Hand-over after the visit to the gripper maker

They sell accessories for delta and Cartesian pick-and-place robots through dealers, and they wind their own small motors. They want a rotary vacuum gripper with a lifting suction head. It turns a picked part without end and lifts it clear of its neighbours. Volume is 2,000 a year. Dealers hold spares, so cups, plugs and tubes must be common sizes. Works cost should stay under €180.

**Duty**
- Part: 300 g including the cup, up to 80 mm long.
- Lift: 17 mm. The host has one vacuum valve per head and no second air line or signal.
- Rotation: 500 rpm, 0.3 N m running, 0.43 N m holding. Half a turn with the part in 0.2 s, stopping within 1 degree.
- 60 picks a minute, two shifts. The robot accelerates sideways at up to 30 m/s².
- Vacuum: -60 to -80 kPa, at most 15 l/min per head with the cup open.
- Dry indoor halls, 10 to 40 °C.

**Size**
- Mass: at most 500 g.
- Length: at most 205 mm overall with the head up and no cup, of which at most 90 mm is below the mounting face.
- Everything that turns below that face stays inside a 60 mm circle.

**Must fit**
- NEMA 17 plate: 22 mm pilot, M3 screws on a 31 mm square.
- The cabinets' two-phase stepper drivers, 24 V and 1.7 A a phase.
- Position feedback at 5 V, RS-422, with index, through a JST ZHR-8 plug.
- 6 mm supply tube from above, which must not turn.
- Cups with an M5 male thread, tightened to 1.5 N m.
- Their existing screw-on accessories, which need an M16 x 1.5 male thread, 9 mm long, around the cup's stem.

---

**What the part asks of the two motions**

A 300 g bar 80 mm long has an inertia of 0.3 × 0.08² / 12 = 1.6 × 10⁻⁴ kg m². I allow 0.2 × 10⁻⁴ for the turning parts. Half a turn in 0.2 s, speeding up for half of it, needs 4π / 0.2² = 314 rad/s² and peaks at 300 rpm. That takes 0.06 N m, so the 0.3 N m rating leaves room for parts gripped off centre.

The lift carries 3 N. Sideways, 300 g at 30 m/s² gives 9 N. I take the part's centre 17 mm below the raised rod's end, which is also where that end lies with the rod out.

**Air down the middle of the motor**

A motor beside the head, with a belt, leaves the axis free for air but adds pulleys, bearings and width. A gearbox adds length and backlash for torque that isn't needed. I choose direct drive: a size 17 hybrid stepper with a hollow shaft. The shaft carries rotor, air and head, and no wire crosses to a turning part.

A bought hollow-shaft motor would need a coupling that also seals air, within the 90 mm below the face. This customer winds motors, so the shaft is made to suit.

The supply tube enters a bought rotary fitting on a G1/8 thread at the shaft's top. It is rated for 500 rpm and holds the only rotary seal.

**One vacuum line that pushes out and pulls up**

A double-acting cylinder needs a second line. A sprung cup only gives way and doesn't lift. Instead, vacuum goes under a 20 mm piston. The room above is shut except through the hollow rod to the cup, and a 1 mm throttle joins the two rooms.

- Cup open: the upper room stays near atmosphere and the rod runs out. The area is the bore less rod and guide pins, 314 - 70 - 14 = 230 mm². The spring resists with up to 8 N and drag with about 0.7 N, so 8.7 / 230 = 38 kPa is needed under the piston.
- Cup sealed: the throttle empties the upper room. At -60 kPa the rod's 70 mm² gives 4.2 N and the spring at least 4 N, against 3 N of part and 0.3 N of drag.
- Vacuum off: the cup fills and lets go, and the spring keeps the rod up.

The throttle passes at most 0.79 mm² × 0.2 l/s per mm² = 9.5 l/min. The play round the guide pins and the rod brings the estimate to 13 l/min. A 1.2 mm throttle would grip faster, but at up to 14 l/min plus the leaks it would break the 15 l/min limit.

Air must get from the shaft to the underside of the piston. The body's wall is 2 mm thick beside the bore, too thin for a 2.5 mm passage, so a 4 mm tube runs outside between two M5 elbows. They sweep a 54 mm circle.

**Keeping the cup's angle**

The rod slides but must not turn. A flat on it would spoil its seal. Two hardened 3 mm pins hang from the cylinder's cap at 7.3 mm radius and pass through the piston. Tightening a cup to 1.5 N m puts 1.5 / (2 × 0.0073) = 103 N on each. With 0.07 mm of play the rod can turn 0.27 degrees each way.

The encoder has 500 lines, so 2,000 counts and 0.18 degrees a count. The disc's hub stands directly on the rear bearing, which sets the disc midway in the sensor's slot without shims.

**Shaft, bearings and the head's joint**

Two 6800 bearings sit 39.5 mm apart. With the head up, the part's centre is 103.5 mm below the front one, which then carries 9 × 143 / 39.5 = 33 N from the part, small for a bearing with a static rating of some hundreds of newtons. The front bearing is bonded into its cap and takes thrust both ways, so a push on the rod reaches neither the wave washer nor the code disc.

The shaft is stainless 303. The side load stresses it most at the upper port. There 9 N × 80.5 mm on a section modulus of about 45 mm³ gives 16 MPa. The bore narrows from 6 to 3 mm before the port, which leaves the elbow two and a half turns of thread.

A spigot centres the head, a flat drives it and an M5 screw from inside draws it home. That screw also shuts the shaft's lower end.

**Motor iron and a 0.05 mm gap**

The stator has eight poles of six teeth and the rotor two cores of 50 teeth either side of a ring magnet. The radial gap is 0.05 mm. Stacked tolerances would close it, so bonded stacks are finished whole: the stator's bore is honed and its corners ground from the bore, and the rotor is ground on its own journals. Each cap's register and bearing seat are bored in one set-up.

Each phase has 144 turns of 0.4 mm wire, about 1.7 ohm, so both dissipate 2 × 1.7² × 1.7 = 10 W cold, about 13 W at 100 °C.

**Processes at 2,000 a year**

- Laminations: 126,000 stator and 100,000 rotor sheets a year pay for progressive dies.
- End caps: die-cast A380, then milled. Cutting these deep pockets from bar would cost more each time. Casting asks for 1 degree of draft outside and 3 inside.
- Slot insulation, encoder base and cover, grommet: moulded. The base is PBT-GF30, because it lies on the warm motor and holds the sensor; the cover is PC-ABS.
- Cap, body and rod of the head: turned 6061, which keeps the mass down, and anodised. Body and rod are hard anodised for wear.
- Guide bush: turned acetal, because its bore sets both leak and drag.

The customer buys the encoder module, code disc, bearings, fittings, pins and piston ring. Making an encoder or rotary seal at this volume wouldn't fit €180.

**Leads and feedback**

Four motor leads are lashed to lugs on the slot insulation and leave through a grommet that grips them. The sensor's pins stand in an upright board with the eight-way socket and room for the RS-422 driver, which isn't in the model yet. Ribs on base and cover hold the board when the plug is pushed or pulled.

**Order of assembly, and service**

1. Front cap, wound stator, rotor with bearings, wave washer, grommet, rear cap, four tie screws.
2. Encoder base, hub with disc, sensor with board, cover, rotary inlet, label.
3. Cylinder cap with pins onto the shaft, head screw, rod, spring, body with bush.
4. Elbows, tube.

The works does steps 1 and 2, and presses the pins into the cylinder cap and the bush into the body. The head's parts are packed beside the motor with thread locker and a pin spanner. Steps 3 and 4 follow at the robot, once the plate is on.

Cap pocket and body port are milled with their threads home on masters, so the ports close within 5 degrees of the tube's angle. Once the rotary inlet is unscrewed, the encoder cover comes off with a blade through two roof windows. The body has 19 mm spanner flats and the cap holes for a pin spanner.

**Check against the hand-over note**

- Lift of 300 g: met by calculation at -60 kPa, 8.2 N against 3.3 N, while the robot doesn't accelerate sideways. Lifting during such a move fails by estimate: with the rod out, bush and piston bear 9 × (44 + 62) / 18 = 53 N, which at a friction of 0.2 drags 10.6 N against 8.9 N to spare. The host must lift first, which is to be asked of the customer, or the rod needs longer guiding. Stroke: met, 17 mm.
- Running out at -60 kPa: to be tested. I estimate 10 N after line losses against 8.7 N, a thin margin; if it falls short, the spring must be softer.
- Air: about 13 l/min against 15, to be tested.
- 0.43 and 0.3 N m, 500 rpm, half a turn in 0.2 s: to be tested on the 24 V driver.
- Within 1 degree: pin play and one count make 0.45 degrees; the motor's own error is to be tested.
- Sideways 30 m/s²: met for bearings and shaft by calculation: with the rod out, about 40 N against hundreds, and 62 MPa with a notch factor of 3 against some 240 in fatigue; bush wear is to be tested.
- Length: met, 182.7 mm overall of 205 and 80.5 mm below the face of 90. Turning circle: met, 54 mm of 60.
- Mass: the pieces add up to about 440 g, to be weighed; that is under 500 g.
- Cup torque: the pins carry it with the head up (at most 194 MPa in bending against over 1,000), where the spring holds it when cups are changed. With the body held, tightening a cup tends to unscrew the cap, so the thread locker there is to be tested.
- Duty and heat at 40 °C: to be tested. At 58,000 strokes a day, the spring's fatigue is to be worked out first. The motor's bearings have no seals, which suits only dry halls.
- Plate: met. Pilot and screws fit. The finished 24 mm head wouldn't pass the plate's 22 mm hole, but the bare 10 mm shaft does, so the head is packed beside the motor and built onto the shaft once the plate is on. That costs time at the robot, and the joints locked there are to be tested for leaks and at a cup's 1.5 N m.
- Plugs, tube, cup and accessory thread: met, by a ZH socket of 8 ways, 6 mm, M5 and 9.2 mm of M16 x 1.5. Driver: two phases for 1.7 A, with torque and heat open.
- Feedback: 5 V and index met by the sensor; RS-422 is open until its driver is chosen and drawn.
- Cost: not costed yet; due against €180 before release. Direct drive, cast caps and the bought encoder and fittings serve it.

Weak spots that stay open:
- With 300 g at -60 kPa, the rod sags if the robot accelerates upward above 8.2 / 0.309 - 9.8 = 17 m/s². The customer must say what it reaches; more needs a new spring and piston.
- An open cup draws air all along the stroke, and leaky parts are held poorly through a 1 mm throttle. Whether such parts occur is still to be asked; a wider throttle would break the air limit.

design.py (build123d, millimetres) builds the pieces and their assembly, and ends with product, the parts list, where each made piece names the folder of its shop programs. Its other words: bodies: what moves as one, the first standing still; joins: how the copies of a body hold; joints: a tree, each at 0 in the pose drawn; flexible: thin and springy; stops: copies that meet at the end of a range; springs: their two ends; cables: drawn only; order: each copy with the way it comes from, and how far; show: about six seconds of the product at work; stands: false if it is held, hung or bolted down; mounted: what a wall, door or bench holds; tube: a soft hose that may be pinched shut; part_of: the larger machine; in_place: wound, tied or threaded where it sits; carries: the load of its use; yearly: how many are made in a year; spec: the ratings, loads, sizes and flows of such a product; drives: what moves each axis; tools: tool points with their payload. Part 1 of 2:

FILE: design.py
"""Rotary vacuum gripper: a size 17 hollow-shaft stepper with an encoder turns a vacuum lifting cylinder."""
import math

from build123d import *


FACE_Z = 80.5  # the mounting face above the rod's end; every other height named *_Z counts from this face
STROKE = 17

# Motor frame: NEMA 17, pilot 22 x 2, four M3 on a 31 square
FRAME = 42.3
CAP_CORNER, CAP_BLEND, CAP_EDGE = 4, 0.8, 0.4
PILOT_D, PILOT_H = 22, 2
BOLT_PITCH = 31
FRONT_H, REAR_H = 10, 9
LUG_H = 2  # the caps' corner lugs centre the stack
LUG_GAP = 28.6
REGISTER_D = 50.02  # bored with the bearing seat
CAP_DRAFT, CORE_DRAFT = 1, 3
CAP_POCKET = 38.8  # room for the end turns, across flats
CAP_FLOOR, CAP_FILLET = 1.8, 0.8
POCKET_STEP, POCKET_DIAGONAL = 3.6, 35.8  # the rear pocket narrows under the screw heads
BOSS_D, BOSS_START = 22.6, 1.5  # bearing boss
FRONT_SEAT_D, REAR_SEAT_D = 19.02, 19.01  # bearing 6800: the front one is bonded in and takes the thrust both ways, the rear one slides
SEAT_RELIEF_D, RELIEF_FLOOR, SHAFT_HOLE = 16, 0.5, 11
REAR_HOLE = 15  # cut in one set-up with the bearing seat, it centres the encoder
LEAD_IN = 0.3
TIE_D, TIE_L, TIE_HOLE = 3, 40, 3.4
TIE_SINK_D, TIE_SINK = 6, 4.5

# Stator: 8 poles of 6 teeth
SHEET = 0.5
STATOR_SHEETS = 63
STACK = STATOR_SHEETS * SHEET  # stack and cores are built up by height, bonded and faced within 0.05; their sheets are drawn at 0.5 each
STACK_D, STACK_BLEND = 50, 3
POLES, POLE_TEETH = 8, 6
POLE_PITCH = 360 / POLES
STATOR_BORE = 26
STEM_W, SHOE_R, YOKE_R, SLOT_MOUTH = 3, 14.2, 18.9, 1.4
TOOTH_GAP, GAP_DEPTH = 1, 0.7
SLOT_R = 0.3
STACKING_D, STACKING_R, STACKING_SPAN = 2.5, 21.3, 8.8  # the sheets lie on pins in these holes while they are bonded
LINER, LINER_L, FORMER_DRAFT = 0.75, 15.5, 0.6
FORMER_PLATE, FORMER_H, FORMER_LAP = 0.8, 3.3, 0.1
TAB_R, TAB_T, TAB_W, TAB_TOP, TAB_ANGLES = 14.15, 0.8, 2, 6.9, (135, 225)  # the leads are lashed to two lugs on the former
COIL_BUILD, COIL_W, WIRE_D = 2.4, 2.6, 0.4  # 36 turns
COIL_R = (SHOE_R + YOKE_R) / 2

# Rotor: two cores of 50 teeth, half a pitch apart, round an axial magnet
ROTOR_TEETH, CORE_SHEETS = 50, 25
TOOTH_PITCH = 360 / ROTOR_TEETH
AIR_GAP = 0.05  # between honed bore and ground rotor; register, bearing seat and the two run-outs take 0.035 of it at most
ROTOR_D = STATOR_BORE - 2 * AIR_GAP
ROTOR_BORE = 11
KEY_W, KEY_R = 2, 5.08  # a tongue in the bore, a quarter pitch off the teeth: turned over, the second core lies half a pitch from the first
WINDOWS, WINDOW_D, WINDOW_R = 10, 3.8, 8.7  # holes that lower the inertia
MAGNET_D, MAGNET_BORE, MAGNET_H = 23, 11.2, 2.5
SHAFT_COLLAR_D, SHAFT_COLLAR = 12.8, 3.5  # the stop for the cores from above and for the front bearing from below
SPACER_D, SPACER_NOSE, SPACER_BORE, SPACER_H, SPACER_RIM = 15, 12.8, 11.1, 3.5, 1.4
BEARING_BORE, BEARING_D, BEARING_W = 10, 19, 5  # 6800
INNER_RING_D, OUTER_RING_BORE = 12.9, 13.4
WAVE_D, WAVE_BORE, WAVE_T, WAVE_H = 18.6, 15.3, 0.25, 1  # free height 1.9; it only preloads the bearings

REAR_Z = FRONT_H + STACK
BACK_Z = REAR_Z + REAR_H
COIL_TOP_Z = REAR_Z + FORMER_PLATE + COIL_BUILD
CORE_H = CORE_SHEETS * SHEET
MAGNET_Z = FRONT_H + (STACK - MAGNET_H) / 2
ROTOR_Z, ROTOR_TOP_Z = MAGNET_Z - CORE_H, MAGNET_Z + MAGNET_H + CORE_H
FRONT_BEARING_Z, REAR_BEARING_Z = ROTOR_Z - SHAFT_COLLAR - BEARING_W, ROTOR_TOP_Z + SPACER_H
FRONT_SEAT = FRONT_H - FRONT_BEARING_Z  # depths from the caps' stack faces
REAR_SEAT = REAR_BEARING_Z + BEARING_W + WAVE_H - REAR_Z

# Hollow shaft
SHAFT_D = 9.97  # it passes the bearings' bore of 10
JOURNAL_D, CORE_SEAT_D = 10.005, 10.96  # journals k5; the cores slide on and are bonded
KEYWAY_W, KEYWAY_R, KEYWAY_RUN = 2.04, 5.03, 1.2
SHOULDER_Z, NECK_Z, SHAFT_TOP_Z = -24, 68, 75.5
NECK_D, NECK_L = 7.8, 1.7
INLET_THREAD, INLET_PITCH = 9.728, 0.907  # G1/8
SPIGOT_D, SPIGOT_L = 9.48, 4  # it centres the cylinder
TIP_D, TIP_L, TIP_FLAT = 9.1, 1.5, 3.8  # the flat lies under the port, and clocks and drives the cylinder
HUB_FLAT, HUB_FLAT_L = 4.4, 6  # for the encoder's set screw
SHAFT_END_Z = SHOULDER_Z - SPIGOT_L
SEAT_START_Z, SEAT_END_Z = FRONT_BEARING_Z + BEARING_W, REAR_BEARING_Z - 0.5
UPPER_BORE, UPPER_BORE_L, LOWER_BORE = 6, 70, 3  # narrow at the port, to leave it two and a half full turns of thread
M5, M5_PITCH, M5_CORE, M5_HOLE = 5, 0.8, 4.2, 5.5
HEAD_SCREW_L, HEAD_TAP, HEAD_DRILL = 8, 7.5, 8.7
UPPER_PORT_Z, UPPER_PORT_ANGLE, UPPER_SEAT, UPPER_SPOT_D = -17, 125, 3.5, 8  # the seat is 7.1 wide and bears the whole gasket
SHAFT_TURN = UPPER_PORT_ANGLE - 90  # shaft, rotor, hub, cap and rod are built with the port's side at +y
PORT_TAP, PORT_DRILL = 4.1, 5.4

# Lead grommet, leads and label
GROMMET_W, GROMMET_H, GROMMET_NECK, GROMMET_FLANGE, GROMMET_GROOVE = 8, 6.9, 5.6, 0.8, 1.2
GROMMET_HOLE = 2.35  # a tenth under the bundle: it grips the leads
LEAD_D, LEAD_PITCH, LEAD_H = 1.3, 1.32, 4.7  # LEAD_H: the bundle's middle above the stack
LEAD_BEND = 4.2
LEAD_LANE, LACING_H, CORD_T, CORD_W = 15.6, 5.25, 0.3, 0.4
BIGHT_X, BIGHT_ZS, LEAD_END_X, LEAD_END_Z, LEAD_RISE = -36.5, (41.2, 39, 37.7, 36.2), -54, 49.5, 38
LABEL_W, LABEL_H, LABEL_R, LABEL_T, LABEL_Z = 26, 10.5, 0.8, 0.1, 26.2

# Encoder; its heights count from the motor's back
BASE_T, BASE_INSET = 2, 0.8
COVER_R, COVER_H, COVER_FRONT, COVER_LEAN, COVER_CORNER, COVER_EDGE = 15.4, 14, 26.4, 1.1, 2, 0.5
COVER_WALL, PLASTIC_DRAFT = 1.3, 0.7
WINDOW_W, WINDOW_H = 17.4, 11.4
SILL_W, SILL_H, SILL_T, SILL_SLIT, SILL_SLIT_Y = 16.8, 1.7, 1.1, 1.2, 5.4
LIP_T, LIP_H, LIP_SPAN = 1, 1.2, 18
HOOK_X, HOOK_Y, HOOK_W, HOOK_T, BARB, BARB_H = -9, 11.2, 4, 1.3, 0.5, 0.85
HOOK_WINDOW, HOOK_LEDGE, HOOK_ROOM = 1.6, 0.8, 0.8  # a blade through the window bends the hook back into its room
HOOK_RIB, MOULD_PLAY = 6, 0.15  # a rib ties the hook's root to the wall
BASE_SCREW_Y, BASE_SCREW_L, M2, M2_CORE = 11.5, 5, 2, 1.6
BASE_SCREW_BOSS, BASE_TAP, BASE_DRILL = 4.6, 3.8, 4.6
BASE_PILOT_D, BASE_PILOT, BASE_HOLE = 14.95, 1.2, 13  # it enters the rear cap
HUB_D, HUB_H, HUB_SPIGOT_D, HUB_SPIGOT, HUB_SLEEVE_D, HUB_SCREW = 15, 6, 12.98, 1, 12.4, 3
DISC_D, DISC_BORE, DISC_T = 25, 13, 0.2
SENSOR_SPAN, SENSOR_L, SENSOR_H, SENSOR_HOLES, SENSOR_HOLE, SENSOR_SLOT = 26.7, 11.7, 10.2, 20.96, 2.7, 1.8  # HEDS-9140 without its pins
SENSOR_FRONT, SENSOR_W, SENSOR_RECESS_D, SENSOR_RECESS = 7.8, 14, 3.45, 1
SENSOR_BACK, SENSOR_FOOT, SENSOR_EAR = SENSOR_FRONT + SENSOR_L, BASE_T + 0.1, (SENSOR_H - SENSOR_SLOT) / 2
POST_X, POST_D, POST_HOLE, PEG_D, PEG_H, RIB_T = -14.5, 4.8, 1.8, 3.4, 0.6, 1  # a peg on each post locates the sensor
POST_Y, POST_H = SENSOR_HOLES / 2, SENSOR_FOOT + SENSOR_H - SENSOR_EAR - BASE_T
SLOT_H = SENSOR_FOOT + SENSOR_H / 2
DISC_H = SLOT_H + DISC_T / 2  # its upper face
HUB_SLEEVE = BACK_Z + DISC_H - REAR_BEARING_Z - BEARING_W  # the hub stands on the rear bearing, which sets the disc midway in the slot
HUB_SCREW_Z = BACK_Z + DISC_H + HUB_H / 2
SENSOR_PINS, PIN_PITCH, SENSOR_PIN_W, PIN_HOLE, PIN_H = 5, 2.54, 0.63, 1, 5.2
BOARD_W, BOARD_H, BOARD_R, BOARD_T, BOARD_MID = 24, 11.2, 1, 1, 8.8
BOARD_X = -SENSOR_BACK - 1.9
STAY_Y, STAY_L, STAY_H, STAY_LEAD = 10.8, 2, 3, 0.5  # the cover's forked ribs hold the board against the plug's push and pull
SOCKET_W, SOCKET_H, SOCKET_L, SOCKET_FOOT, SOCKET_WALL, SOCKET_MID = 13.5, 3.7, 6, 15, 0.6, 10.6  # JST B8B-ZR-SM4
CONTACTS, CONTACT_PITCH, CONTACT_Y, CONTACT_L, TAIL_L, PIN_D = 8, 1.5, 0.5, 5.2, 1.7, 0.5

# Vacuum lifting cylinder; heights in the body count from its shoulder
# The port leads under the piston. The room above it is shut, and open only to the cup, through the hollow rod; a throttle in the piston joins the two.
#   Cup open: air from the cup keeps the upper room at atmosphere, and the vacuum under the piston (230 mm2) runs the rod out. The cup sucks all along the stroke.
#   Cup sealed, at any height: the throttle empties the upper room, the vacuum on the rod's section (70 mm2) and the spring lift the part, and hold it up.
#   Vacuum off: the cup fills through the throttle and lets go, while the spring keeps the rod where it is.
# The piston seals by a slit PTFE ring and the rod by a narrow gap, so no lip drags; with the cup open the head draws about 13 l/min.
BODY_D, BODY_L, BODY_CHAMFER = 24, 37, 1
LID_H, LID_CHAMFER, LID_GAP = 3, 0.8, 0.5
LID_THREAD, LID_PITCH, LID_SPIGOT, LID_RELIEF_D, LID_RELIEF = 21, 0.5, 5.5, 20.2, 0.8  # M21 x 0.5
LID_PILOT_D, LID_PILOT = 21.14, 1  # it leaves room for the hard anodising in the body's pilot bore
LID_DISH_D, LID_DISH = 18.4, 0.5  # the piston rests on the rim, so that air reaches its whole crown
LID_BORE, LID_BORE_L, KEY_POCKET_D, KEY_POCKET_R, FLAT_PLAY = 9.5, 2.2, 9.3, 1.5, 0.03  # for the shaft's spigot; the keyed pocket lies below
LID_WEB, SCREW_RECESS_D = 1.8, 10
SPANNER_D, SPANNER_R, SPANNER_DEPTH = 2, 8, 2.5  # blind holes for a pin spanner
GUIDE_D, GUIDE_L, GUIDE_R, GUIDE_SUNK = 3, 28, 7.3, 1  # two dowels in the cap turn the piston; at 1.5 N m each bears 103 N
GUIDE_SEAT, GUIDE_HOLE = 2.98, 3.1  # anodised, the piston's holes leave 0.07 of play: 0.27 degrees each way
SEAM_Z = SHOULDER_Z - LID_GAP - LID_H
LID_FLOOR = SHAFT_END_Z - SEAM_Z
BODY_Z = SEAM_Z - BODY_L
NOSE_D, NOSE_PITCH, NOSE_L, NOSE_CHAMFER = 15.9, 1.5, 12, 1  # M16 x 1.5, class 6g
NOSE_ROOT_D, NOSE_ROOT_W = 14.15, 0.3  # pitch diameter 14.93
COLLAR_H, NOSE_RELIEF_D, NOSE_RELIEF = 0.8, 14.1, 2
THREAD_START = -NOSE_L - 0.8  # the middle of the first groove, on +x
FLATS, FLATS_H = 19, 7.5
SCOOP_D, SCOOP_DEPTH, SCOOP_H = 8, 0.6, 5
LOWER_PORT_H, LOWER_PORT_ANGLE, LOWER_SEAT, LOWER_SPOT_D = 6.3, 180, 10.9, 9.5
BORE, SPRING_BORE, BUSH_SEAT, MOUTH_D = 20, 16, 12.5, 9.8
BORE_PILOT_D, BORE_PILOT, BORE_THREAD_L, BORE_RELIEF_D, BORE_RELIEF = 21.2, 1.2, 4.8, 21.2, 1
POCKET_FLOOR, MOUTH_LIP = 2.4, 0.8
PISTON_D, PISTON_H = 19.8, 4.5
SEAL_T, SEAL_W, SEAL_SLIT, GROOVE_D, GROOVE_W = 0.5, 2.5, 0.2, 18.9, 2.6  # the ring floats in its groove
THROTTLE_D, THROTTLE_R, CHANNEL_W, CHANNEL_DEPTH = 1, 7, 2, 1.2  # a channel in the crown leads from the throttle to the rod's bore
PISTON_Z = SEAM_Z - LID_SPIGOT - PISTON_H
STEP_H = PISTON_Z - STROKE - BODY_Z  # the step that ends the stroke
ROD_D, ROD_OUT = 9.42, 4  # hard anodising adds 0.025 to the rod
ROD_Z = BODY_Z - NOSE_L - ROD_OUT
ROD_L = PISTON_Z - ROD_Z  # to the piston's underside
CUP_TAP, ROD_BORE, ROD_BORE_L = 8, 5.5, 26  # M5 for the suction cup; the wide bore comes from the crown
M3_CORE = 2.5
BUSH_D, BUSH_BORE, BUSH_L = 12.54, 9.57, 10.5  # pressing it into the anodised seat closes the bore to 9.5
BUSH_Z = BODY_Z - NOSE_L + MOUTH_LIP
SPRING_D, SPRING_WIRE, SPRING_COILS, SPRING_FREE = 11.1, 0.7, 8, 45  # 4 N at rest, 8 N extended
SPRING_Z = BUSH_Z + BUSH_L
SPRING_L = PISTON_Z - SPRING_Z

# Miniature push-in elbows, M5 for 4 mm tube
TUBE_D, TUBE_BORE = 4, 2.5
GASKET_D, GASKET_T = 7, 0.5
ELBOW_THREAD, ELBOW_SEAT_D, ELBOW_HEX, ELBOW_HEX_START, ELBOW_HEX_END = 2.8, 7.7, 8, 2.7, 7.2
ELBOW_H, ELBOW_D, ELBOW_NECK_D, ELBOW_SLEEVE_D, ELBOW_SPIGOT_D = 11.6, 7.6, 6.7, 8.1, 4.4
ELBOW_SLEEVE, ELBOW_MOUTH, ELBOW_COLLAR, ELBOW_REACH = 5.5, 12.9, 0.6, 15.4
ELBOW_COLLAR_D, ELBOW_RING_D, ELBOW_RING, ELBOW_BUTTON_D, TUBE_STOP = 7.4, 9, 1.6, 5.4, 4.5
ELBOW_CUP, ELBOW_CUP_T, ELBOW_BARB, ELBOW_BARB_DEPTH = 3, 0.7, 0.35, 1  # the collar is pressed into the body, and the release ring's barb catches behind its lip
UPPER_SWIVEL, LOWER_SWIVEL = 38, 188

# Rotary push-in fitting, G1/8 female for 6 mm tube; heights from the hexagon's underside
INLET_Z, INLET_TURN = 69.5, 37
INLET_HEX, INLET_HEX_H, INLET_DOME_D, INLET_DOME_H = 14, 11.2, 13.6, 13
INLET_BORE, INLET_TUBE, INLET_SPIGOT_D, INLET_SPIGOT_H = 4, 6, 6, 18.5
INLET_GASKET_D, INLET_GASKET = 8, 1  # it passes the thread's core of 8.57
INLET_RACE_D, INLET_RACE_START, INLET_RACE_H = 8, 14, 3.5
INLET_FOOT_D, INLET_WAIST_D, INLET_BODY_D = 12.3, 9.8, 13.2
INLET_WAIST, INLET_BARREL, INLET_MOUTH, INLET_COLLAR, INLET_H = 15.7, 18.4, 28.1, 29.9, 32.7
INLET_COLLAR_D, INLET_BUTTON_D, INLET_RING_D, INLET_RING = 12, 7.8, 13.6, 1.7

UP = (Align.CENTER, Align.CENTER, Align.MIN)
DOWN = (Align.CENTER, Align.CENTER, Align.MAX)


def tan(degrees):
    return math.tan(math.radians(degrees))


def polar(radius, degrees):
    return radius * math.cos(math.radians(degrees)), radius * math.sin(math.radians(degrees))


def section(*points):
    """A half section (radius, height) to revolve about z."""
    with BuildSketch(Plane.XZ) as half:
        Polygon(*points, align=None)
    return half.sketch


def drilled(d, depth, angle=140):
    """A drilled hole with its point, from z = 0 downward."""
    with BuildPart() as hole:
        revolve(section((0, 0), (0, -depth - d / 2 / tan(angle / 2)), (d / 2, -depth), (d / 2, 0)), Axis.Z)
    return hole.part


def ring(d, bore, height):
    with BuildPart() as part:
        Cylinder(d / 2, height, align=UP)
        Cylinder(bore / 2, height, align=UP, mode=Mode.SUBTRACT)
    return part.part


def octagon(flats, diagonal=None):
    """A square with its corners cut to the diagonal width."""
    a, b = flats / 2, (diagonal or flats) / math.sqrt(2) - flats / 2
    return [(a, -b), (a, b), (b, a), (-b, a), (-a, b), (-a, -b), (-b, -a), (b, -a)]


def drafted(outline, start, end, draft, blend=0):
    """A prism between two heights; outline(inset) gives its corners, blend rounds them, and it narrows from start to end."""
    with BuildPart() as prism:
        for z, inset in ((start, 0), (end, abs(end - start) * tan(draft))):
            with BuildSketch(Plane.XY.offset(z)) as level:
                Polygon(*outline(inset), align=None)
                if blend:
                    fillet(level.vertices(), blend)
        loft(ruled=True)
    return prism.part


def oblong(x0, x1, y0, y1):
    return lambda i: [(x0 + i, y0 + i), (x1 - i, y0 + i), (x1 - i, y1 - i), (x0 + i, y1 - i)]


# ---------------------------------------------------------------- motor

def cap_outline(inset):
    return octagon(FRAME - 2 * inset, (FRAME - CAP_CORNER) * math.sqrt(2) - 2 * inset)


def cap_shell(height, diagonal, stock=0, edge=0):
    """What both end caps share: the stack face lies on z = 0, the lugs point down; stock is left on the stack face, and edge rounds the outer face."""
    with BuildPart() as pocket:
        add(drafted(lambda i: octagon(CAP_POCKET - 2 * i, diagonal - 2 * i), -1, height - CAP_FLOOR, CORE_DRAFT))
        fillet(pocket.faces().sort_by(Axis.Z)[-1].edges(), CAP_FILLET)
        if diagonal < CAP_POCKET:
            add(drafted(lambda i: octagon(CAP_POCKET - 2 * i), -1, POCKET_STEP, CORE_DRAFT))
    with BuildPart() as register:
        r = REGISTER_D / 2 - stock
        wall = [(r + LUG_H * tan(CORE_DRAFT), 0)] if stock else [(r + LEAD_IN, 0), (r, LEAD_IN)]
        revolve(section((0, 0), *wall, (r, LUG_H), (0, LUG_H)), Axis.Z)
        for turn in (0, 90):
            with Locations(Rot(0, 0, turn)):
                add(drafted(oblong(-FRAME, FRAME, -LUG_GAP / 2 + stock / 2, LUG_GAP / 2 - stock / 2), 0, LUG_H, CORE_DRAFT * bool(stock)))
    with BuildPart() as cap:
        add(drafted(cap_outline, 0, height, CAP_DRAFT, CAP_BLEND))
        if edge:
            fillet(cap.faces().sort_by(Axis.Z)[-1].edges(), edge)
        add(drafted(cap_outline, 0, -LUG_H, CAP_DRAFT, CAP_BLEND))
        with Locations((0, 0, -LUG_H - stock)):
            add(register.part, mode=Mode.SUBTRACT)
        add(pocket.part, mode=Mode.SUBTRACT)
        boss_h = height - CAP_FLOOR - BOSS_START
        with Locations((0, 0, BOSS_START)):
            Cone(BOSS_D / 2, BOSS_D / 2 + boss_h * tan(CORE_DRAFT), boss_h, align=UP)
        fillet(cap.edges().filter_by(GeomType.CIRCLE).filter_by(lambda e: e.is_closed).sort_by(Axis.Z)[-1], CAP_FILLET)
    return cap.part


def bearing_seat(d, depth):
    return [(0, BOSS_START), (d / 2 + LEAD_IN, BOSS_START), (d / 2, BOSS_START + LEAD_IN), (d / 2, depth)]


def make_front_cap():
    with BuildPart() as cap:
        add(cap_shell(FRONT_H, CAP_POCKET))
        with Locations((0, 0, FRONT_H)):
            Cylinder(PILOT_D / 2, PILOT_H, align=UP)
        chamfer(cap.faces().sort_by(Axis.Z)[-1].edges(), LEAD_IN)
        revolve(section(*bearing_seat(FRONT_SEAT_D, FRONT_SEAT), (SEAT_RELIEF_D / 2, FRONT_SEAT), (SEAT_RELIEF_D / 2, FRONT_H - RELIEF_FLOOR), (SHAFT_HOLE / 2, FRONT_H - RELIEF_FLOOR),
                        (SHAFT_HOLE / 2, FRONT_H + PILOT_H), (0, FRONT_H + PILOT_H)), Axis.Z, mode=Mode.SUBTRACT)
        with GridLocations(BOLT_PITCH, BOLT_PITCH, 2, 2):  # tie screws from behind, mounting screws from the front
            Cylinder(TIE_D / 2, FRONT_H, align=UP, mode=Mode.SUBTRACT)
    return cap.part


def grommet_notch():
    """The notch for the grommet's neck, and the recess for its inner flange."""
    wall = -FRAME / 2 + GROMMET_GROOVE - 0.15
    return [drafted(oblong(x, -YOKE_R + 0.5, -half, half), -1, GROMMET_H + 0.05, CAP_DRAFT) for x, half in ((-FRAME / 2 - 1, GROMMET_NECK / 2 + 0.2), (wall, GROMMET_W / 2 + 0.3))]


def rear_cap_shell(stock=0):
    """The rear cap with its cast features: the bosses for the encoder and the grommet's notch."""
    height = REAR_H - CAP_FLOOR - BOSS_START - 1
    with BuildPart() as cap:
        add(cap_shell(REAR_H, POCKET_DIAGONAL, stock, CAP_EDGE))
        with Locations(*[(0, side * BASE_SCREW_Y, BOSS_START + 1) for side in (1, -1)]):
            Cone(BASE_SCREW_BOSS / 2, BASE_SCREW_BOSS / 2 + height * tan(CORE_DRAFT), height, align=UP)
        add(grommet_notch(), mode=Mode.SUBTRACT)
    return cap.part


def make_rear_cap():
    with BuildPart() as cap:
        add(rear_cap_shell())
        revolve(section(*bearing_seat(REAR_SEAT_D, REAR_SEAT), (REAR_HOLE / 2, REAR_SEAT), (REAR_HOLE / 2, REAR_H - LEAD_IN),
                        (REAR_HOLE / 2 + LEAD_IN, REAR_H), (0, REAR_H)), Axis.Z, mode=Mode.SUBTRACT)
        with Locations((0, 0, REAR_H)):
            with GridLocations(BOLT_PITCH, BOLT_PITCH, 2, 2):
                CounterBoreHole(TIE_HOLE / 2, TIE_SINK_D / 2, TIE_SINK, REAR_H)
            with GridLocations(0, 2 * BASE_SCREW_Y, 1, 2):
                Cylinder(M2 / 2, BASE_TAP, align=DOWN, mode=Mode.SUBTRACT)
                add(drilled(M2_CORE, BASE_DRILL), mode=Mode.SUBTRACT)
    return cap.part


def slot_outline(inset, mouth=None):
    """The winding slot that lies along +x, between two poles; with mouth it opens that wide toward the bore."""
    half = POLE_PITCH / 2
    c, s = polar(1, half)
    shoe, yoke, stem = SHOE_R + inset, YOKE_R - inset, STEM_W / 2 + inset
    side = [(u * c + v * s, v * c - u * s) for u, v in ((shoe, stem), (yoke, stem))]
    if mouth:
        side = [(STATOR_BORE / 2 - 2, -mouth / 2), ((shoe - mouth / 2 * s) / c, -mouth / 2), *side]
    return [*([] if mouth else [(shoe / c, 0)]), *side, (yoke / c, 0), *[(x, -y) for x, y in reversed(side)]]


GAP_ANGLES = [POLE_PITCH * pole + TOOTH_PITCH * (gap - (POLE_TEETH - 2) / 2) for pole in range(POLES) for gap in range(POLE_TEETH - 1)]


def make_stator_lamination():
    with BuildSketch() as slot:
        Polygon(*slot_outline(0, SLOT_MOUTH), align=None)
        fillet([v for v in slot.vertices() if abs(v.Y) > SLOT_MOUTH], SLOT_R)
    with BuildPart() as sheet:
        with BuildSketch() as outline:
            Rectangle(FRAME, FRAME)
            Circle(STACK_D / 2, mode=Mode.INTERSECT)
            fillet([v for v in outline.vertices() if min(abs(v.X), abs(v.Y)) > 1], STACK_BLEND)
            Circle(STATOR_BORE / 2, mode=Mode.SUBTRACT)
            with PolarLocations(0, POLES, POLE_PITCH / 2):
                add(slot.sketch, mode=Mode.SUBTRACT)
            with Locations(*[Rot(0, 0, a) * Pos(STATOR_BORE / 2 - GAP_DEPTH, 0) for a in GAP_ANGLES]):
                SlotOverall(4 * GAP_DEPTH, TOOTH_GAP, mode=Mode.SUBTRACT)
            with GridLocations(BOLT_PITCH, BOLT_PITCH, 2, 2):
                Circle(TIE_HOLE / 2, mode=Mode.SUBTRACT)
            with PolarLocations(STACKING_R, 4, POLE_PITCH):
                with GridLocations(0, STACKING_SPAN, 1, 2):
                    Circle(STACKING_D / 2, mode=Mode.SUBTRACT)
        extrude(amount=SHEET)
    return sheet.part


FIRST_GAP = 90 + TOOTH_PITCH / 4  # the tongue lies at +y


def make_rotor_lamination():
    with BuildPart() as sheet:
        with BuildSketch():
            Circle(ROTOR_D / 2)
            with PolarLocations(ROTOR_D / 2 + GAP_DEPTH, ROTOR_TEETH, FIRST_GAP):
                SlotOverall(4 * GAP_DEPTH, TOOTH_GAP, mode=Mode.SUBTRACT)
            with PolarLocations(WINDOW_R, WINDOWS):
                Circle(WINDOW_D / 2, mode=Mode.SUBTRACT)
            Circle(ROTOR_BORE / 2, mode=Mode.SUBTRACT)
            with Locations((0, KEY_R)):
                Rectangle(KEY_W, KEY_W / 2, align=(Align.CENTER, Align.MIN))
        extrude(amount=SHEET)
    return sheet.part


def liner_outline(inset):
    return slot_outline(0.1 + inset)


def liner_room(inset):
    return slot_outline(0.1 + LINER + inset, SLOT_MOUTH + 0.4 - 2 * inset)


def former_channel():
    """The room for the end turns, between the rim and the pole flanges."""
    with BuildPart() as channel:
        add(drafted(lambda i: octagon(2 * (YOKE_R - 0.1 - LINER - i)), FORMER_PLATE, FORMER_H, -FORMER_DRAFT))
        add(drafted(lambda i: octagon(2 * (SHOE_R + 0.1 + LINER - i)), FORMER_PLATE, FORMER_H, FORMER_DRAFT), mode=Mode.SUBTRACT)
        with PolarLocations(0, POLES, POLE_PITCH / 2):
            add(drafted(oblong(STATOR_BORE / 2 - 2, COIL_R + 1, -SLOT_MOUTH / 2 - 0.2, SLOT_MOUTH / 2 + 0.2), FORMER_PLATE, FORMER_H, -FORMER_DRAFT))
    return channel.part


def make_coil_former():
    """One half of the slot insulation; it lies on the stack at z = 0 and its liners reach to the stack's middle."""
    with BuildPart() as former:
        add(drafted(lambda i: octagon(2 * (YOKE_R + FORMER_LAP - i)), 0, FORMER_H, FORMER_DRAFT))
        add(drafted(lambda i: octagon(2 * (SHOE_R - FORMER_LAP - i)), 0, FORMER_H, -FORMER_DRAFT), mode=Mode.SUBTRACT)
        with PolarLocations(0, POLES, POLE_PITCH / 2):
            add(drafted(liner_outline, 0, -LINER_L, FORMER_DRAFT))
            add(drafted(liner_room, FORMER_PLATE, -LINER_L, FORMER_DRAFT), mode=Mode.SUBTRACT)
        add(former_channel(), mode=Mode.SUBTRACT)
        with Locations(*[Rot(0, 0, angle) for angle in TAB_ANGLES]):
            add(drafted(oblong(TAB_R, TAB_R + TAB_T, -TAB_W / 2, TAB_W / 2), FORMER_H, TAB_TOP, FORMER_DRAFT))
    return former.part


def make_lacing():
    """Two crossed turns of cord, which lash a pair of leads to the former's lug; the lug stands at +x."""
    inside, outside = TAB_R + (LACING_H - FORMER_H) * tan(FORMER_DRAFT), LEAD_LANE + LEAD_D / 2
    width, length = outside - inside, (LEAD_PITCH + LEAD_D) * math.sqrt(2) + CORD_W
    with BuildPart() as lacing:
        for lean in (45, -45):
            with BuildSketch(Plane.XY.rotated((lean, 0, 0))):
                with Locations(((inside + outside) / 2, 0)):
                    RectangleRounded(width + 2 * CORD_T, length + 2 * CORD_T, 2 * CORD_T)
                    RectangleRounded(width, length, CORD_T, mode=Mode.SUBTRACT)
            extrude(amount=CORD_W / 2, both=True)
    return lacing.part


def make_coil():
    """The winding of one pole; its axis is x."""
    width, length = STEM_W + 2 * (LINER + 0.28), STACK + 2 * FORMER_PLATE
    with BuildPart() as coil:
        with BuildSketch(Plane.YZ):
            RectangleRounded(width + 2 * COIL_BUILD, length + 2 * COIL_BUILD, COIL_BUILD + 0.6)
            Rectangle(width, length, mode=Mode.SUBTRACT)
        extrude(amount=COIL_W / 2, both=True)
        fillet([e for f in coil.faces().filter_by(Axis.X) for e in f.outer_wire().edges()], 0.7)
    return coil.part


def shaft_outline(stock=0):
    """The shaft's outside from the lower end up, as (radius, height); stock stays on the seats that are ground."""
    r, journal, seat, collar = SHAFT_D / 2, JOURNAL_D / 2 + stock, CORE_SEAT_D / 2 + stock, SHAFT_COLLAR_D / 2
    front, rear, tip = FRONT_BEARING_Z - 0.5, REAR_BEARING_Z + BEARING_W, SHAFT_END_Z + TIP_L
    return [(TIP_D / 2 - LEAD_IN, SHAFT_END_Z), (TIP_D / 2, SHAFT_END_Z + LEAD_IN), (TIP_D / 2, tip), (SPIGOT_D / 2, tip + LEAD_IN),
            (SPIGOT_D / 2, SHOULDER_Z - LEAD_IN), (r, SHOULDER_Z), (r, front - 0.5), (journal, front), (journal, SEAT_START_Z),
            (collar, SEAT_START_Z), (collar, ROTOR_Z), (seat, ROTOR_Z), (seat, SEAT_END_Z - 0.6), (seat - 0.15, SEAT_END_Z),
            (journal, SEAT_END_Z), (journal, rear - 0.5), (r, rear), (r, NECK_Z - LEAD_IN), (r - LEAD_IN, NECK_Z), (NECK_D / 2, NECK_Z),
            (NECK_D / 2, NECK_Z + NECK_L), (INLET_THREAD / 2, NECK_Z + NECK_L), (INLET_THREAD / 2, SHAFT_TOP_Z - 0.7), (INLET_THREAD / 2 - 0.7, SHAFT_TOP_Z)]


def make_shaft():
    """Port, keyway and both flats lie at +y."""
    outward = (Align.CENTER, Align.MIN, Align.MIN)
    with BuildPart() as shaft:
        revolve(section(*shaft_outline(), (LOWER_BORE / 2, SHAFT_TOP_Z), (LOWER_BORE / 2, SHAFT_END_Z)), Axis.Z)
        with Locations((0, 0, SHAFT_TOP_Z)):
            add(drilled(UPPER_BORE, UPPER_BORE_L), mode=Mode.SUBTRACT)
        with Locations(Location((0, 0, SHAFT_END_Z), (180, 0, 0))):
            Cylinder(M5 / 2, HEAD_TAP, align=DOWN, mode=Mode.SUBTRACT)
            add(drilled(M5_CORE, HEAD_DRILL), mode=Mode.SUBTRACT)
        with Locations(Location((0, UPPER_SEAT, UPPER_PORT_Z), (-90, 0, 0))):
            Cylinder(UPPER_SPOT_D / 2, SHAFT_D, align=UP, mode=Mode.SUBTRACT)
            Cylinder(M5 / 2, PORT_TAP, align=DOWN, mode=Mode.SUBTRACT)
            add(drilled(M5_CORE, PORT_DRILL), mode=Mode.SUBTRACT)
        with Locations((0, TIP_FLAT, SHAFT_END_Z)):
            Box(SHAFT_D, SHAFT_D, TIP_L, align=outward, mode=Mode.SUBTRACT)
        with Locations((0, HUB_FLAT, HUB_SCREW_Z - HUB_FLAT_L / 2)):
            Box(SHAFT_D, SHAFT_D, HUB_FLAT_L, align=outward, mode=Mode.SUBTRACT)
        with BuildSketch(Plane.XZ.offset(-KEYWAY_R)):
            with Locations((0, (ROTOR_Z + SEAT_END_Z) / 2)):
                SlotOverall(SEAT_END_Z - ROTOR_Z + 2 * KEYWAY_RUN, KEYWAY_W, rotation=90)
        extrude(amount=-SHAFT_D, mode=Mode.SUBTRACT)
    return shaft.part


def make_spacer():
    """Its wide end lies on the rotor at z = 0; its nose touches only the bearing's inner ring."""
    cone = (SPACER_D - SPACER_NOSE) / 2
    with BuildPart() as spacer:
        revolve(section((SPACER_BORE / 2, 0), (SPACER_D / 2, 0), (SPACER_D / 2, SPACER_RIM), (SPACER_NOSE / 2, SPACER_RIM + cone),
                        (SPACER_NOSE / 2, SPACER_H), (SPACER_BORE / 2, SPACER_H)), Axis.Z)
        chamfer(spacer.edges().filter_by(GeomType.CIRCLE).group_by(SortBy.RADIUS)[0], LEAD_IN)
    return spacer.part


def make_magnet():
    with BuildPart() as magnet:
        add(ring(MAGNET_D, MAGNET_BORE, MAGNET_H))
        chamfer(magnet.edges().filter_by(GeomType.CIRCLE), 0.2)
    return magnet.part


def make_bearing_inner():
    return ring(INNER_RING_D, BEARING_BORE, BEARING_W)


def make_bearing_outer():
    with BuildPart() as outer:
        Cylinder(BEARING_D / 2, BEARING_W, align=UP)
        chamfer(outer.edges().filter_by(GeomType.CIRCLE), 0.3)
        Cylinder(OUTER_RING_BORE / 2, BEARING_W, align=UP, mode=Mode.SUBTRACT)
    return outer.part


def make_wave_washer():
    wave = (WAVE_H - WAVE_T) / 2
    rims = [Edge.make_spline([(*polar(d / 2, a), wave + wave * math.cos(math.radians(3 * a))) for a in range(0, 360, 10)], periodic=True) for d in (WAVE_BORE, WAVE_D)]
    with BuildPart() as washer:
        extrude(Face.make_surface_from_curves(*rims), amount=WAVE_T, dir=(0, 0, 1))
    return washer.part


def grommet_outline(inset):
    """An H, whose grooves take the cap's wall; x = 0 is the wall's outside."""
    wide, neck, inner = GROMMET_W / 2 - inset, GROMMET_NECK / 2 - inset, GROMMET_GROOVE + GROMMET_FLANGE
    side = [(-GROMMET_FLANGE + inset, -wide), (-inset, -wide), (-inset, -neck), (GROMMET_GROOVE + inset, -neck), (GROMMET_GROOVE + inset, -wide), (inner - inset, -wide)]
    return [*side, *[(x, -y) for x, y in reversed(side)]]


def grommet_hole():
    with BuildPart() as hole:
        with BuildSketch(Plane.YZ.offset(-2 * GROMMET_FLANGE)):
            with Locations((0, LEAD_H)):
                RectangleRounded(GROMMET_HOLE + 0.1, GROMMET_HOLE + 0.1, 0.6)
        extrude(amount=GROMMET_GROOVE + 4 * GROMMET_FLANGE, taper=PLASTIC_DRAFT)
    return hole.part


def make_grommet():
    with BuildPart() as grommet:
        add(drafted(grommet_outline, 0, GROMMET_H, PLASTIC_DRAFT))
        add(grommet_hole(), mode=Mode.SUBTRACT)
    return grommet.part


def make_label():
    with BuildPart() as label:
        with BuildSketch():
            RectangleRounded(LABEL_W, LABEL_H, LABEL_R)
        extrude(amount=LABEL_T)
    return label.part


# ---------------------------------------------------------------- encoder

def encoder_outline(radius, front, corner):
    """Round about the shaft, square toward -x."""
    with BuildSketch() as outline:
        with BuildLine():
            Polyline((0, radius), (-front, radius), (-front, -radius), (0, -radius))
            ThreePointArc((0, -radius), (radius, 0), (0, radius))
        make_face()
        fillet(outline.vertices().group_by(Axis.X)[0], corner)
    return outline.sketch


def cover_form(inset, height):
    """The cover's outside, or with an inset the room within; the front leans back."""
    with BuildPart() as form:
        for z in (0, height):
            with BuildSketch(Plane.XY.offset(z)):
                add(encoder_outline(COVER_R - inset - z * tan(PLASTIC_DRAFT), COVER_FRONT - inset - z * COVER_LEAN / COVER_H, COVER_CORNER - inset))
        loft(ruled=True)
        fillet(form.faces().sort_by(Axis.Z)[-1].edges(), COVER_EDGE)
    return form.part


def cover_window():
    return drafted(oblong(-COVER_FRONT - 2, -COVER_FRONT + 4, -WINDOW_W / 2, WINDOW_W / 2), 0, WINDOW_H, PLASTIC_DRAFT)


HOOK_CATCH = -HOOK_LEDGE - MOULD_PLAY  # the barb's face, below the cover's rim


def hook_window():
    """The way of the steel that forms the barb, down through the roof."""
    lean = (COVER_H - HOOK_CATCH) * tan(PLASTIC_DRAFT)
    return drafted(oblong(HOOK_X - HOOK_W / 2 - 0.4, HOOK_X + HOOK_W / 2 + 0.4, HOOK_Y - HOOK_WINDOW, HOOK_Y + lean), COVER_H, HOOK_CATCH, PLASTIC_DRAFT)


def make_encoder_cover():
    roof, tip = COVER_H - COVER_WALL, HOOK_CATCH - BARB_H
    with BuildPart() as hook:
        add(drafted(oblong(HOOK_X - HOOK_W / 2, HOOK_X + HOOK_W / 2, HOOK_Y - BARB - 0.2, HOOK_Y + HOOK_T + 0.2), roof, tip, PLASTIC_DRAFT))
        add(drafted(oblong(HOOK_X - RIB_T / 2, HOOK_X + RIB_T / 2, HOOK_Y + HOOK_T / 2, COVER_R - COVER_WALL / 2), roof, roof - HOOK_RIB, PLASTIC_DRAFT))
        with BuildSketch(Plane.YZ.offset(HOOK_X)):  # the barb's lead-in
            Polygon((HOOK_Y - 1, tip), (HOOK_Y + 0.05, tip), (HOOK_Y - BARB - 0.05, HOOK_CATCH - 0.15), (HOOK_Y - 1, HOOK_CATCH - 0.15), align=None)
        extrude(amount=HOOK_W, both=True, mode=Mode.SUBTRACT)
    with BuildPart() as stay:
        foot, half = roof - STAY_H, BOARD_T / 2 + MOULD_PLAY
        add(drafted(oblong(COVER_LEAN + COVER_WALL / 2 - COVER_FRONT, BOARD_X + STAY_L, -RIB_T / 2, RIB_T / 2), roof, foot, PLASTIC_DRAFT))
        side = [(half + STAY_LEAD, foot), (half + 0.03, foot + 2 * STAY_LEAD), (half, roof)]
        with BuildSketch(Plane.XZ):
            with Locations((BOARD_X - BOARD_T / 2, 0)):
                Polygon(*side, *[(-x, z) for x, z in reversed(side)], align=None)
        extrude(amount=RIB_T, both=True, mode=Mode.SUBTRACT)
    with BuildPart() as cover:
        add(cover_form(0, COVER_H))
        add(cover_form(COVER_WALL, roof), mode=Mode.SUBTRACT)
        add(cover_window(), mode=Mode.SUBTRACT)
        add([hook.part, mirror(hook.part, Plane.XZ, mode=Mode.PRIVATE)])
        add([hook_window(), mirror(hook_window(), Plane.XZ, mode=Mode.PRIVATE)], mode=Mode.SUBTRACT)
        with GridLocations(0, 2 * STAY_Y, 1, 2):
            add(stay.part)
        with Locations((0, 0, roof)):
            Cylinder(SHAFT_HOLE / 2, COVER_WALL, align=UP, mode=Mode.SUBTRACT)
    return cover.part


def hook_slot(side):
    """The opening for a hook in the base, and the recess under the ledge that its barb catches."""
    with BuildPart() as slot:
        with Locations((HOOK_X, side * (HOOK_Y + (HOOK_T + HOOK_ROOM - 0.1) / 2), 0)):
            Box(HOOK_W + 2 * MOULD_PLAY, HOOK_T + HOOK_ROOM + 0.1, BASE_T, align=UP)
        with Locations((HOOK_X, side * (HOOK_Y - BARB), 0)):
            Box(HOOK_W + 2 * MOULD_PLAY, 2 * BARB, BASE_T - HOOK_LEDGE, align=UP)
    return slot.part


def make_encoder_base():
    front, lip = COVER_FRONT - BASE_INSET, COVER_R - COVER_WALL - MOULD_PLAY
    with BuildPart() as base:
        extrude(encoder_outline(COVER_R - BASE_INSET, front, COVER_CORNER - BASE_INSET), amount=BASE_T, taper=PLASTIC_DRAFT)
        with BuildSketch(Plane.XY.offset(BASE_T)):  # the lip that centres the cover
            Circle(lip)
            Circle(lip - LIP_T, mode=Mode.SUBTRACT)
            Rectangle(COVER_R, LIP_SPAN, align=(Align.MIN, Align.CENTER), mode=Mode.INTERSECT)
        extrude(amount=LIP_H)
        with BuildSketch(Plane.XY.offset(BASE_T)):  # the sill in the cover's window
            with Locations((-front + 0.1 + SILL_T / 2, 0)):
                Rectangle(SILL_T, SILL_W)
                with GridLocations(0, 2 * SILL_SLIT_Y, 1, 2):
                    Rectangle(SILL_T, SILL_SLIT, mode=Mode.SUBTRACT)
        extrude(amount=SILL_H)
        with Locations(*[(POST_X, side * POST_Y, BASE_T) for side in (1, -1)]):  # the sensor's posts, with ribs that back the board
            Cone(POST_D / 2, POST_D / 2 - POST_H * tan(PLASTIC_DRAFT), POST_H, align=UP)
            add(drafted(oblong(BOARD_X - POST_X, -POST_HOLE, -RIB_T / 2 - 0.1, RIB_T / 2 + 0.1), 0, POST_H - 0.5, PLASTIC_DRAFT))
            with Locations((0, 0, POST_H + PEG_H)):
                Cylinder(PEG_D / 2, PEG_H, align=DOWN)
                Cone(POST_HOLE / 2 - 0.05, POST_HOLE / 2 + 0.03, POST_H + PEG_H, align=DOWN, mode=Mode.SUBTRACT)
        Cylinder(BASE_PILOT_D / 2, BASE_PILOT, align=DOWN)
        chamfer(base.faces().sort_by(Axis.Z)[0].edges(), LEAD_IN)
        Hole(BASE_HOLE / 2)
        with GridLocations(0, 2 * BASE_SCREW_Y, 1, 2):
            Cylinder(M2 / 2 + 0.1, BASE_T, align=UP, mode=Mode.SUBTRACT)
        add([hook_slot(1), hook_slot(-1)], mode=Mode.SUBTRACT)
    return base.part


def make_encoder_hub():
    """The disc is bonded under its shoulder, at z = 0; its sleeve stands on the bearing's inner ring."""
    r, bore, spigot, sleeve = HUB_D / 2, BEARING_BORE / 2, HUB_SPIGOT_D / 2, HUB_SLEEVE_D / 2
    with BuildPart() as hub:
        revolve(section((bore + LEAD_IN, -HUB_SLEEVE), (sleeve, -HUB_SLEEVE), (sleeve, -HUB_SPIGOT), (spigot, LEAD_IN - HUB_SPIGOT), (spigot, 0),
                        (r, 0), (r, HUB_H), (bore, HUB_H), (bore, LEAD_IN - HUB_SLEEVE)), Axis.Z)
        with Locations(Location((0, 0, HUB_H / 2), (-90, 0, 0))):
            Cylinder(HUB_SCREW / 2, HUB_D, align=UP, mode=Mode.SUBTRACT)
    return hub.part


def make_code_disc():
    return ring(DISC_D, DISC_BORE, DISC_T)


def make_sensor():
    """HEDS-9140: lamp and detector either side of the disc; it hangs by its ears on the base's posts, z = 0 being the motor's back."""
    with BuildPart() as sensor:
        with Locations((-SENSOR_FRONT - SENSOR_L / 2, 0, SENSOR_FOOT)):
            Box(SENSOR_L, SENSOR_W, SENSOR_H, align=UP)
        with BuildSketch(Plane.XY.offset(BASE_T + POST_H)):
            with Locations((POST_X, 0)):
                SlotOverall(SENSOR_SPAN, SENSOR_SPAN - SENSOR_HOLES, rotation=90)
        extrude(amount=SENSOR_EAR)
        with Locations(*[(POST_X, side * POST_Y, BASE_T + POST_H) for side in (1, -1)]):
            Cylinder(SENSOR_HOLE / 2, SENSOR_EAR, align=UP, mode=Mode.SUBTRACT)
            Cylinder(SENSOR_RECESS_D / 2, SENSOR_RECESS, align=UP, mode=Mode.SUBTRACT)
        with Locations((0, 0, SLOT_H)):
            Box(DISC_D + 1.5, DISC_D, SENSOR_SLOT, mode=Mode.SUBTRACT)
    return sensor.part


def make_sensor_pin():
    """Cropped behind the board."""
    with BuildPart() as pin:
        Box(SENSOR_PIN_W, SENSOR_PIN_W, -SENSOR_BACK - BOARD_X + BOARD_T + 0.8, align=UP)
    return pin.part


def make_encoder_board():
    """The socket stands on top; the line driver is underneath."""
    with BuildPart() as board:
        with BuildSketch():
            RectangleRounded(BOARD_W, BOARD_H, BOARD_R)
            with Locations((0, PIN_H - BOARD_MID)):
                with GridLocations(PIN_PITCH, 0, SENSOR_PINS, 1):
                    Circle(PIN_HOLE / 2, mode=Mode.SUBTRACT)
        extrude(amount=BOARD_T)
    return board.part


def make_socket_contact():
    """A square pin, bent at the board into its solder tail."""
    with BuildPart() as contact:
        with Locations((0, CONTACT_Y + PIN_D / 2, 0)):
            Box(PIN_D, PIN_D, CONTACT_L, align=(Align.CENTER, Align.MAX, Align.MIN))
            Box(PIN_D, CONTACT_Y + SOCKET_H / 2 + TAIL_L, PIN_D, align=(Align.CENTER, Align.MAX, Align.MIN))
    return contact.part


def make_socket():
    """JST ZH, eight ways, for the plug ZHR-8."""
    with BuildPart() as socket:
        Box(SOCKET_W, SOCKET_H, SOCKET_L, align=UP)
        Box(SOCKET_FOOT, SOCKET_H, 2, align=UP)
        with Locations((0, 0, 2.4)):
            Box(SOCKET_W - 2 * SOCKET_WALL, SOCKET_H - 2 * SOCKET_WALL, SOCKET_L, align=UP, mode=Mode.SUBTRACT)
        with Locations((0, CONTACT_Y, 3.6)):  # the slots that key the plug
            Box(SOCKET_FOOT, 1.1, SOCKET_L, align=UP, mode=Mode.SUBTRACT)
        with GridLocations(CONTACT_PITCH, 0, CONTACTS, 1):
            add(make_socket_contact(), mode=Mode.SUBTRACT)
    return socket.part

# ---------------------------------------------------------------- lifting cylinder

def make_cylinder_cap():
    """It closes the body at z = 0, takes the shaft's keyed spigot and carries the guide pins."""
    r, thread, pilot, bore = BODY_D / 2, LID_THREAD / 2, LID_PILOT_D / 2, LID_BORE / 2
    relief, dish, seat = -LID_PILOT - LID_RELIEF, LID_DISH - LID_SPIGOT, LID_FLOOR - LID_WEB
    with BuildPart() as lid:
        revolve(section((M5_HOLE / 2, seat), (SCREW_RECESS_D / 2, seat), (SCREW_RECESS_D / 2, dish), (LID_DISH_D / 2, dish), (LID_DISH_D / 2, -LID_SPIGOT),
                        (thread - 0.4, -LID_SPIGOT), (thread, 0.4 - LID_SPIGOT), (thread, relief), (LID_RELIEF_D / 2, relief), (LID_RELIEF_D / 2, -LID_PILOT),
                        (pilot, -LID_PILOT), (pilot, 0), (r, 0), (r, LID_H - LID_CHAMFER), (r - LID_CHAMFER, LID_H), (bore + LEAD_IN, LID_H),
                        (bore, LID_H - LEAD_IN), (bore, LID_H - LID_BORE_L), (M5_HOLE / 2, LID_H - LID_BORE_L)), Axis.Z)
        with BuildSketch(Plane.XY.offset(LID_FLOOR)) as pocket:
            Circle(KEY_POCKET_D / 2)
            with Locations((0, TIP_FLAT + FLAT_PLAY)):
                Rectangle(LID_BORE, LID_BORE, align=(Align.CENTER, Align.MIN), mode=Mode.SUBTRACT)
            fillet(pocket.vertices().group_by(Axis.Y)[-1], KEY_POCKET_R)
        extrude(amount=LID_H - LID_FLOOR, mode=Mode.SUBTRACT)
        with Locations((0, 0, LID_H)):
            with PolarLocations(GUIDE_R, 2):
                CounterSinkHole(GUIDE_SEAT / 2, GUIDE_SEAT / 2 + LEAD_IN, counter_sink_angle=90)
            with GridLocations(0, 2 * SPANNER_R, 1, 2):
                add(drilled(SPANNER_D, SPANNER_DEPTH), mode=Mode.SUBTRACT)
    return lid.part


def make_guide_pin():
    """ISO 8734; a stepped punch presses it through the cap from above."""
    with BuildPart() as pin:
        Cylinder(GUIDE_D / 2, GUIDE_L, align=DOWN)
        chamfer(pin.edges().filter_by(GeomType.CIRCLE), LEAD_IN)
    return pin.part


def nose_groove():
    """One turn of the nose's thread."""
    depth = (NOSE_D - NOSE_ROOT_D) / 2 + 0.1
    root, flank = NOSE_ROOT_D / 2, NOSE_ROOT_W / 2 + depth * tan(30)
    with BuildPart() as groove:
        sweep(section((root, -NOSE_ROOT_W / 2), (root + depth, -flank), (root + depth, flank), (root, NOSE_ROOT_W / 2)),
              Edge.make_helix(NOSE_PITCH, NOSE_PITCH, root), is_frenet=True)
    return groove.part


def make_cylinder_body():
    """Its port and the cap's keyed pocket are both milled with the finished thread screwed home on a master, so any pair closes within 5 degrees of the tube's angle."""
    r, nose, pilot, relief = BODY_D / 2, NOSE_D / 2, BORE_PILOT_D / 2, -COLLAR_H - NOSE_RELIEF
    thread_end = BODY_L - BORE_THREAD_L
    groove = nose_groove()
    with BuildPart() as body:
        revolve(section((MOUTH_D / 2, -NOSE_L), (nose - NOSE_CHAMFER, -NOSE_L), (nose, -NOSE_L + NOSE_CHAMFER), (nose, relief), (NOSE_RELIEF_D / 2, relief),
                        (NOSE_RELIEF_D / 2, -COLLAR_H), (nose, -COLLAR_H), (nose, 0), (r - BODY_CHAMFER, 0), (r, BODY_CHAMFER), (r, BODY_L),
                        (pilot + LEAD_IN, BODY_L), (pilot, BODY_L - LEAD_IN), (pilot, BODY_L - BORE_PILOT), (LID_THREAD / 2, BODY_L - BORE_PILOT),
                        (LID_THREAD / 2, thread_end), (BORE_RELIEF_D / 2, thread_end), (BORE_RELIEF_D / 2, thread_end - BORE_RELIEF),
                        (BORE / 2 + 0.2, thread_end - BORE_RELIEF), (BORE / 2, thread_end - BORE_RELIEF - 0.6), (BORE / 2, STEP_H),
                        (SPRING_BORE / 2, STEP_H), (SPRING_BORE / 2, POCKET_FLOOR), (BUSH_SEAT / 2 + LEAD_IN, POCKET_FLOOR),
                        (BUSH_SEAT / 2, POCKET_FLOOR - 2 * LEAD_IN), (BUSH_SEAT / 2, -NOSE_L + MOUTH_LIP), (MOUTH_D / 2, -NOSE_L + MOUTH_LIP)), Axis.Z)
        with BuildPart(mode=Mode.PRIVATE) as threaded:
            with Locations((0, 0, -NOSE_L)):
                Cylinder(nose + 1, NOSE_L + relief, align=UP)
            add(body.part, mode=Mode.INTERSECT)
            for turn in range(int((relief - THREAD_START) / NOSE_PITCH) + 2):
                with Locations((0, 0, THREAD_START + turn * NOSE_PITCH)):
                    add(groove, mode=Mode.SUBTRACT)
        split(bisect_by=Plane.XY.offset(relief))
        add(threaded.part)
        with GridLocations(0, FLATS + BODY_D, 1, 2):  # spanner flats
            Box(BODY_D, BODY_D, FLATS_H, align=UP, mode=Mode.SUBTRACT)
        with Locations((0, -r + SCOOP_DEPTH - SCOOP_D / 2, FLATS_H)):
            Cylinder(SCOOP_D / 2, SCOOP_H, align=UP, mode=Mode.SUBTRACT)
        with Locations(Location((-LOWER_SEAT, 0, LOWER_PORT_H), (0, -90, 0))):
            Cylinder(LOWER_SPOT_D / 2, BODY_D, align=UP, mode=Mode.SUBTRACT)
            Cylinder(M5 / 2, LOWER_SEAT, align=DOWN, mode=Mode.SUBTRACT)
    return body.part


def make_guide_bush():
    """A plain sleeve, pressed down onto the nose's lip; it guides and seals the rod, and seats the spring."""
    r, bore = BUSH_D / 2, BUSH_BORE / 2
    with BuildPart() as bush:
        revolve(section((bore, 0), (r - 0.2, 0), (r, 2 * LEAD_IN), (r, BUSH_L), (bore + 0.2, BUSH_L), (bore, BUSH_L - LEAD_IN)), Axis.Z)
    return bush.part


def make_rod():
    """Rod and piston in one piece, hollow from the cup to the crown."""
    r, piston, crown = ROD_D / 2, PISTON_D / 2, ROD_L + PISTON_H
    with BuildPart() as rod:
        revolve(section((M5_CORE / 2, 0), (r - LEAD_IN, 0), (r, LEAD_IN), (r, ROD_L), (piston - LEAD_IN, ROD_L), (piston, ROD_L + LEAD_IN),
                        (piston, crown - LEAD_IN), (piston - LEAD_IN, crown), (M5_CORE / 2, crown)), Axis.Z)
        with Locations((0, 0, ROD_L + (PISTON_H - GROOVE_W) / 2)):
            add(ring(BORE, GROOVE_D, GROOVE_W), mode=Mode.SUBTRACT)
        Cylinder(M5 / 2, CUP_TAP, align=UP, mode=Mode.SUBTRACT)
        with Locations((0, 0, crown)):
            add(drilled(ROD_BORE, ROD_BORE_L), mode=Mode.SUBTRACT)
            with PolarLocations(GUIDE_R, 2):
                CounterSinkHole(GUIDE_HOLE / 2, GUIDE_HOLE / 2 + LEAD_IN, PISTON_H, counter_sink_angle=90)
        with BuildSketch(Plane.XY.offset(crown)):
            SlotCenterPoint((0, THROTTLE_R / 2), (0, THROTTLE_R), CHANNEL_W)
        extrude(amount=-CHANNEL_DEPTH, mode=Mode.SUBTRACT)
        with Locations((0, THROTTLE_R, crown)):
            Hole(THROTTLE_D / 2, PISTON_H)
    return rod.part


def make_piston_seal():
    """A scarf-cut ring; only the difference in pressure lays it against the bore."""
    with BuildPart() as seal:
        add(ring(BORE, BORE - 2 * SEAL_T, SEAL_W))
        with Locations((0, -BORE / 2, SEAL_W / 2)):
            Box(SEAL_SLIT, 4 * SEAL_T, 2 * SEAL_W, rotation=(0, 45, 0), mode=Mode.SUBTRACT)
    return seal.part


def make_spring():
    return ring(SPRING_D, SPRING_D - 2 * SPRING_WIRE, SPRING_L)


# ---------------------------------------------------------------- fittings

def make_port_gasket():
    return ring(GASKET_D, M5 + 0.05, GASKET_T)


def make_elbow_stud():
    """z = 0 is the port's face."""
    corner = ELBOW_HEX / math.sqrt(3)
    with BuildPart() as stud:
        with BuildSketch(Plane.XY.offset(ELBOW_HEX_START)):
            RegularPolygon(ELBOW_HEX / 2, 6, major_radius=False)
        extrude(amount=ELBOW_HEX_END - ELBOW_HEX_START)
        revolve(section((0, ELBOW_HEX_START), (ELBOW_SEAT_D / 2, ELBOW_HEX_START), (corner + 0.1, ELBOW_HEX_START + 0.6), (corner + 0.1, ELBOW_HEX_END - 0.5),
                        (ELBOW_SEAT_D / 2, ELBOW_HEX_END), (0, ELBOW_HEX_END)), Axis.Z, mode=Mode.INTERSECT)
        revolve(section((0, -ELBOW_THREAD), (M5 / 2 - 0.4, -ELBOW_THREAD), (M5 / 2, -ELBOW_THREAD + 0.4), (M5 / 2, GASKET_T), (ELBOW_SEAT_D / 2, GASKET_T),
                        (ELBOW_SEAT_D / 2, ELBOW_HEX_START), (ELBOW_SPIGOT_D / 2, ELBOW_HEX_START), (ELBOW_SPIGOT_D / 2, ELBOW_HEX_END + 2), (0, ELBOW_HEX_END + 2)), Axis.Z)
        Hole(TUBE_BORE / 2)
    return stud.part


ELBOW_LEG = Location((0, 0, ELBOW_H), (0, 90, 0))  # the tube's axis, in the elbow
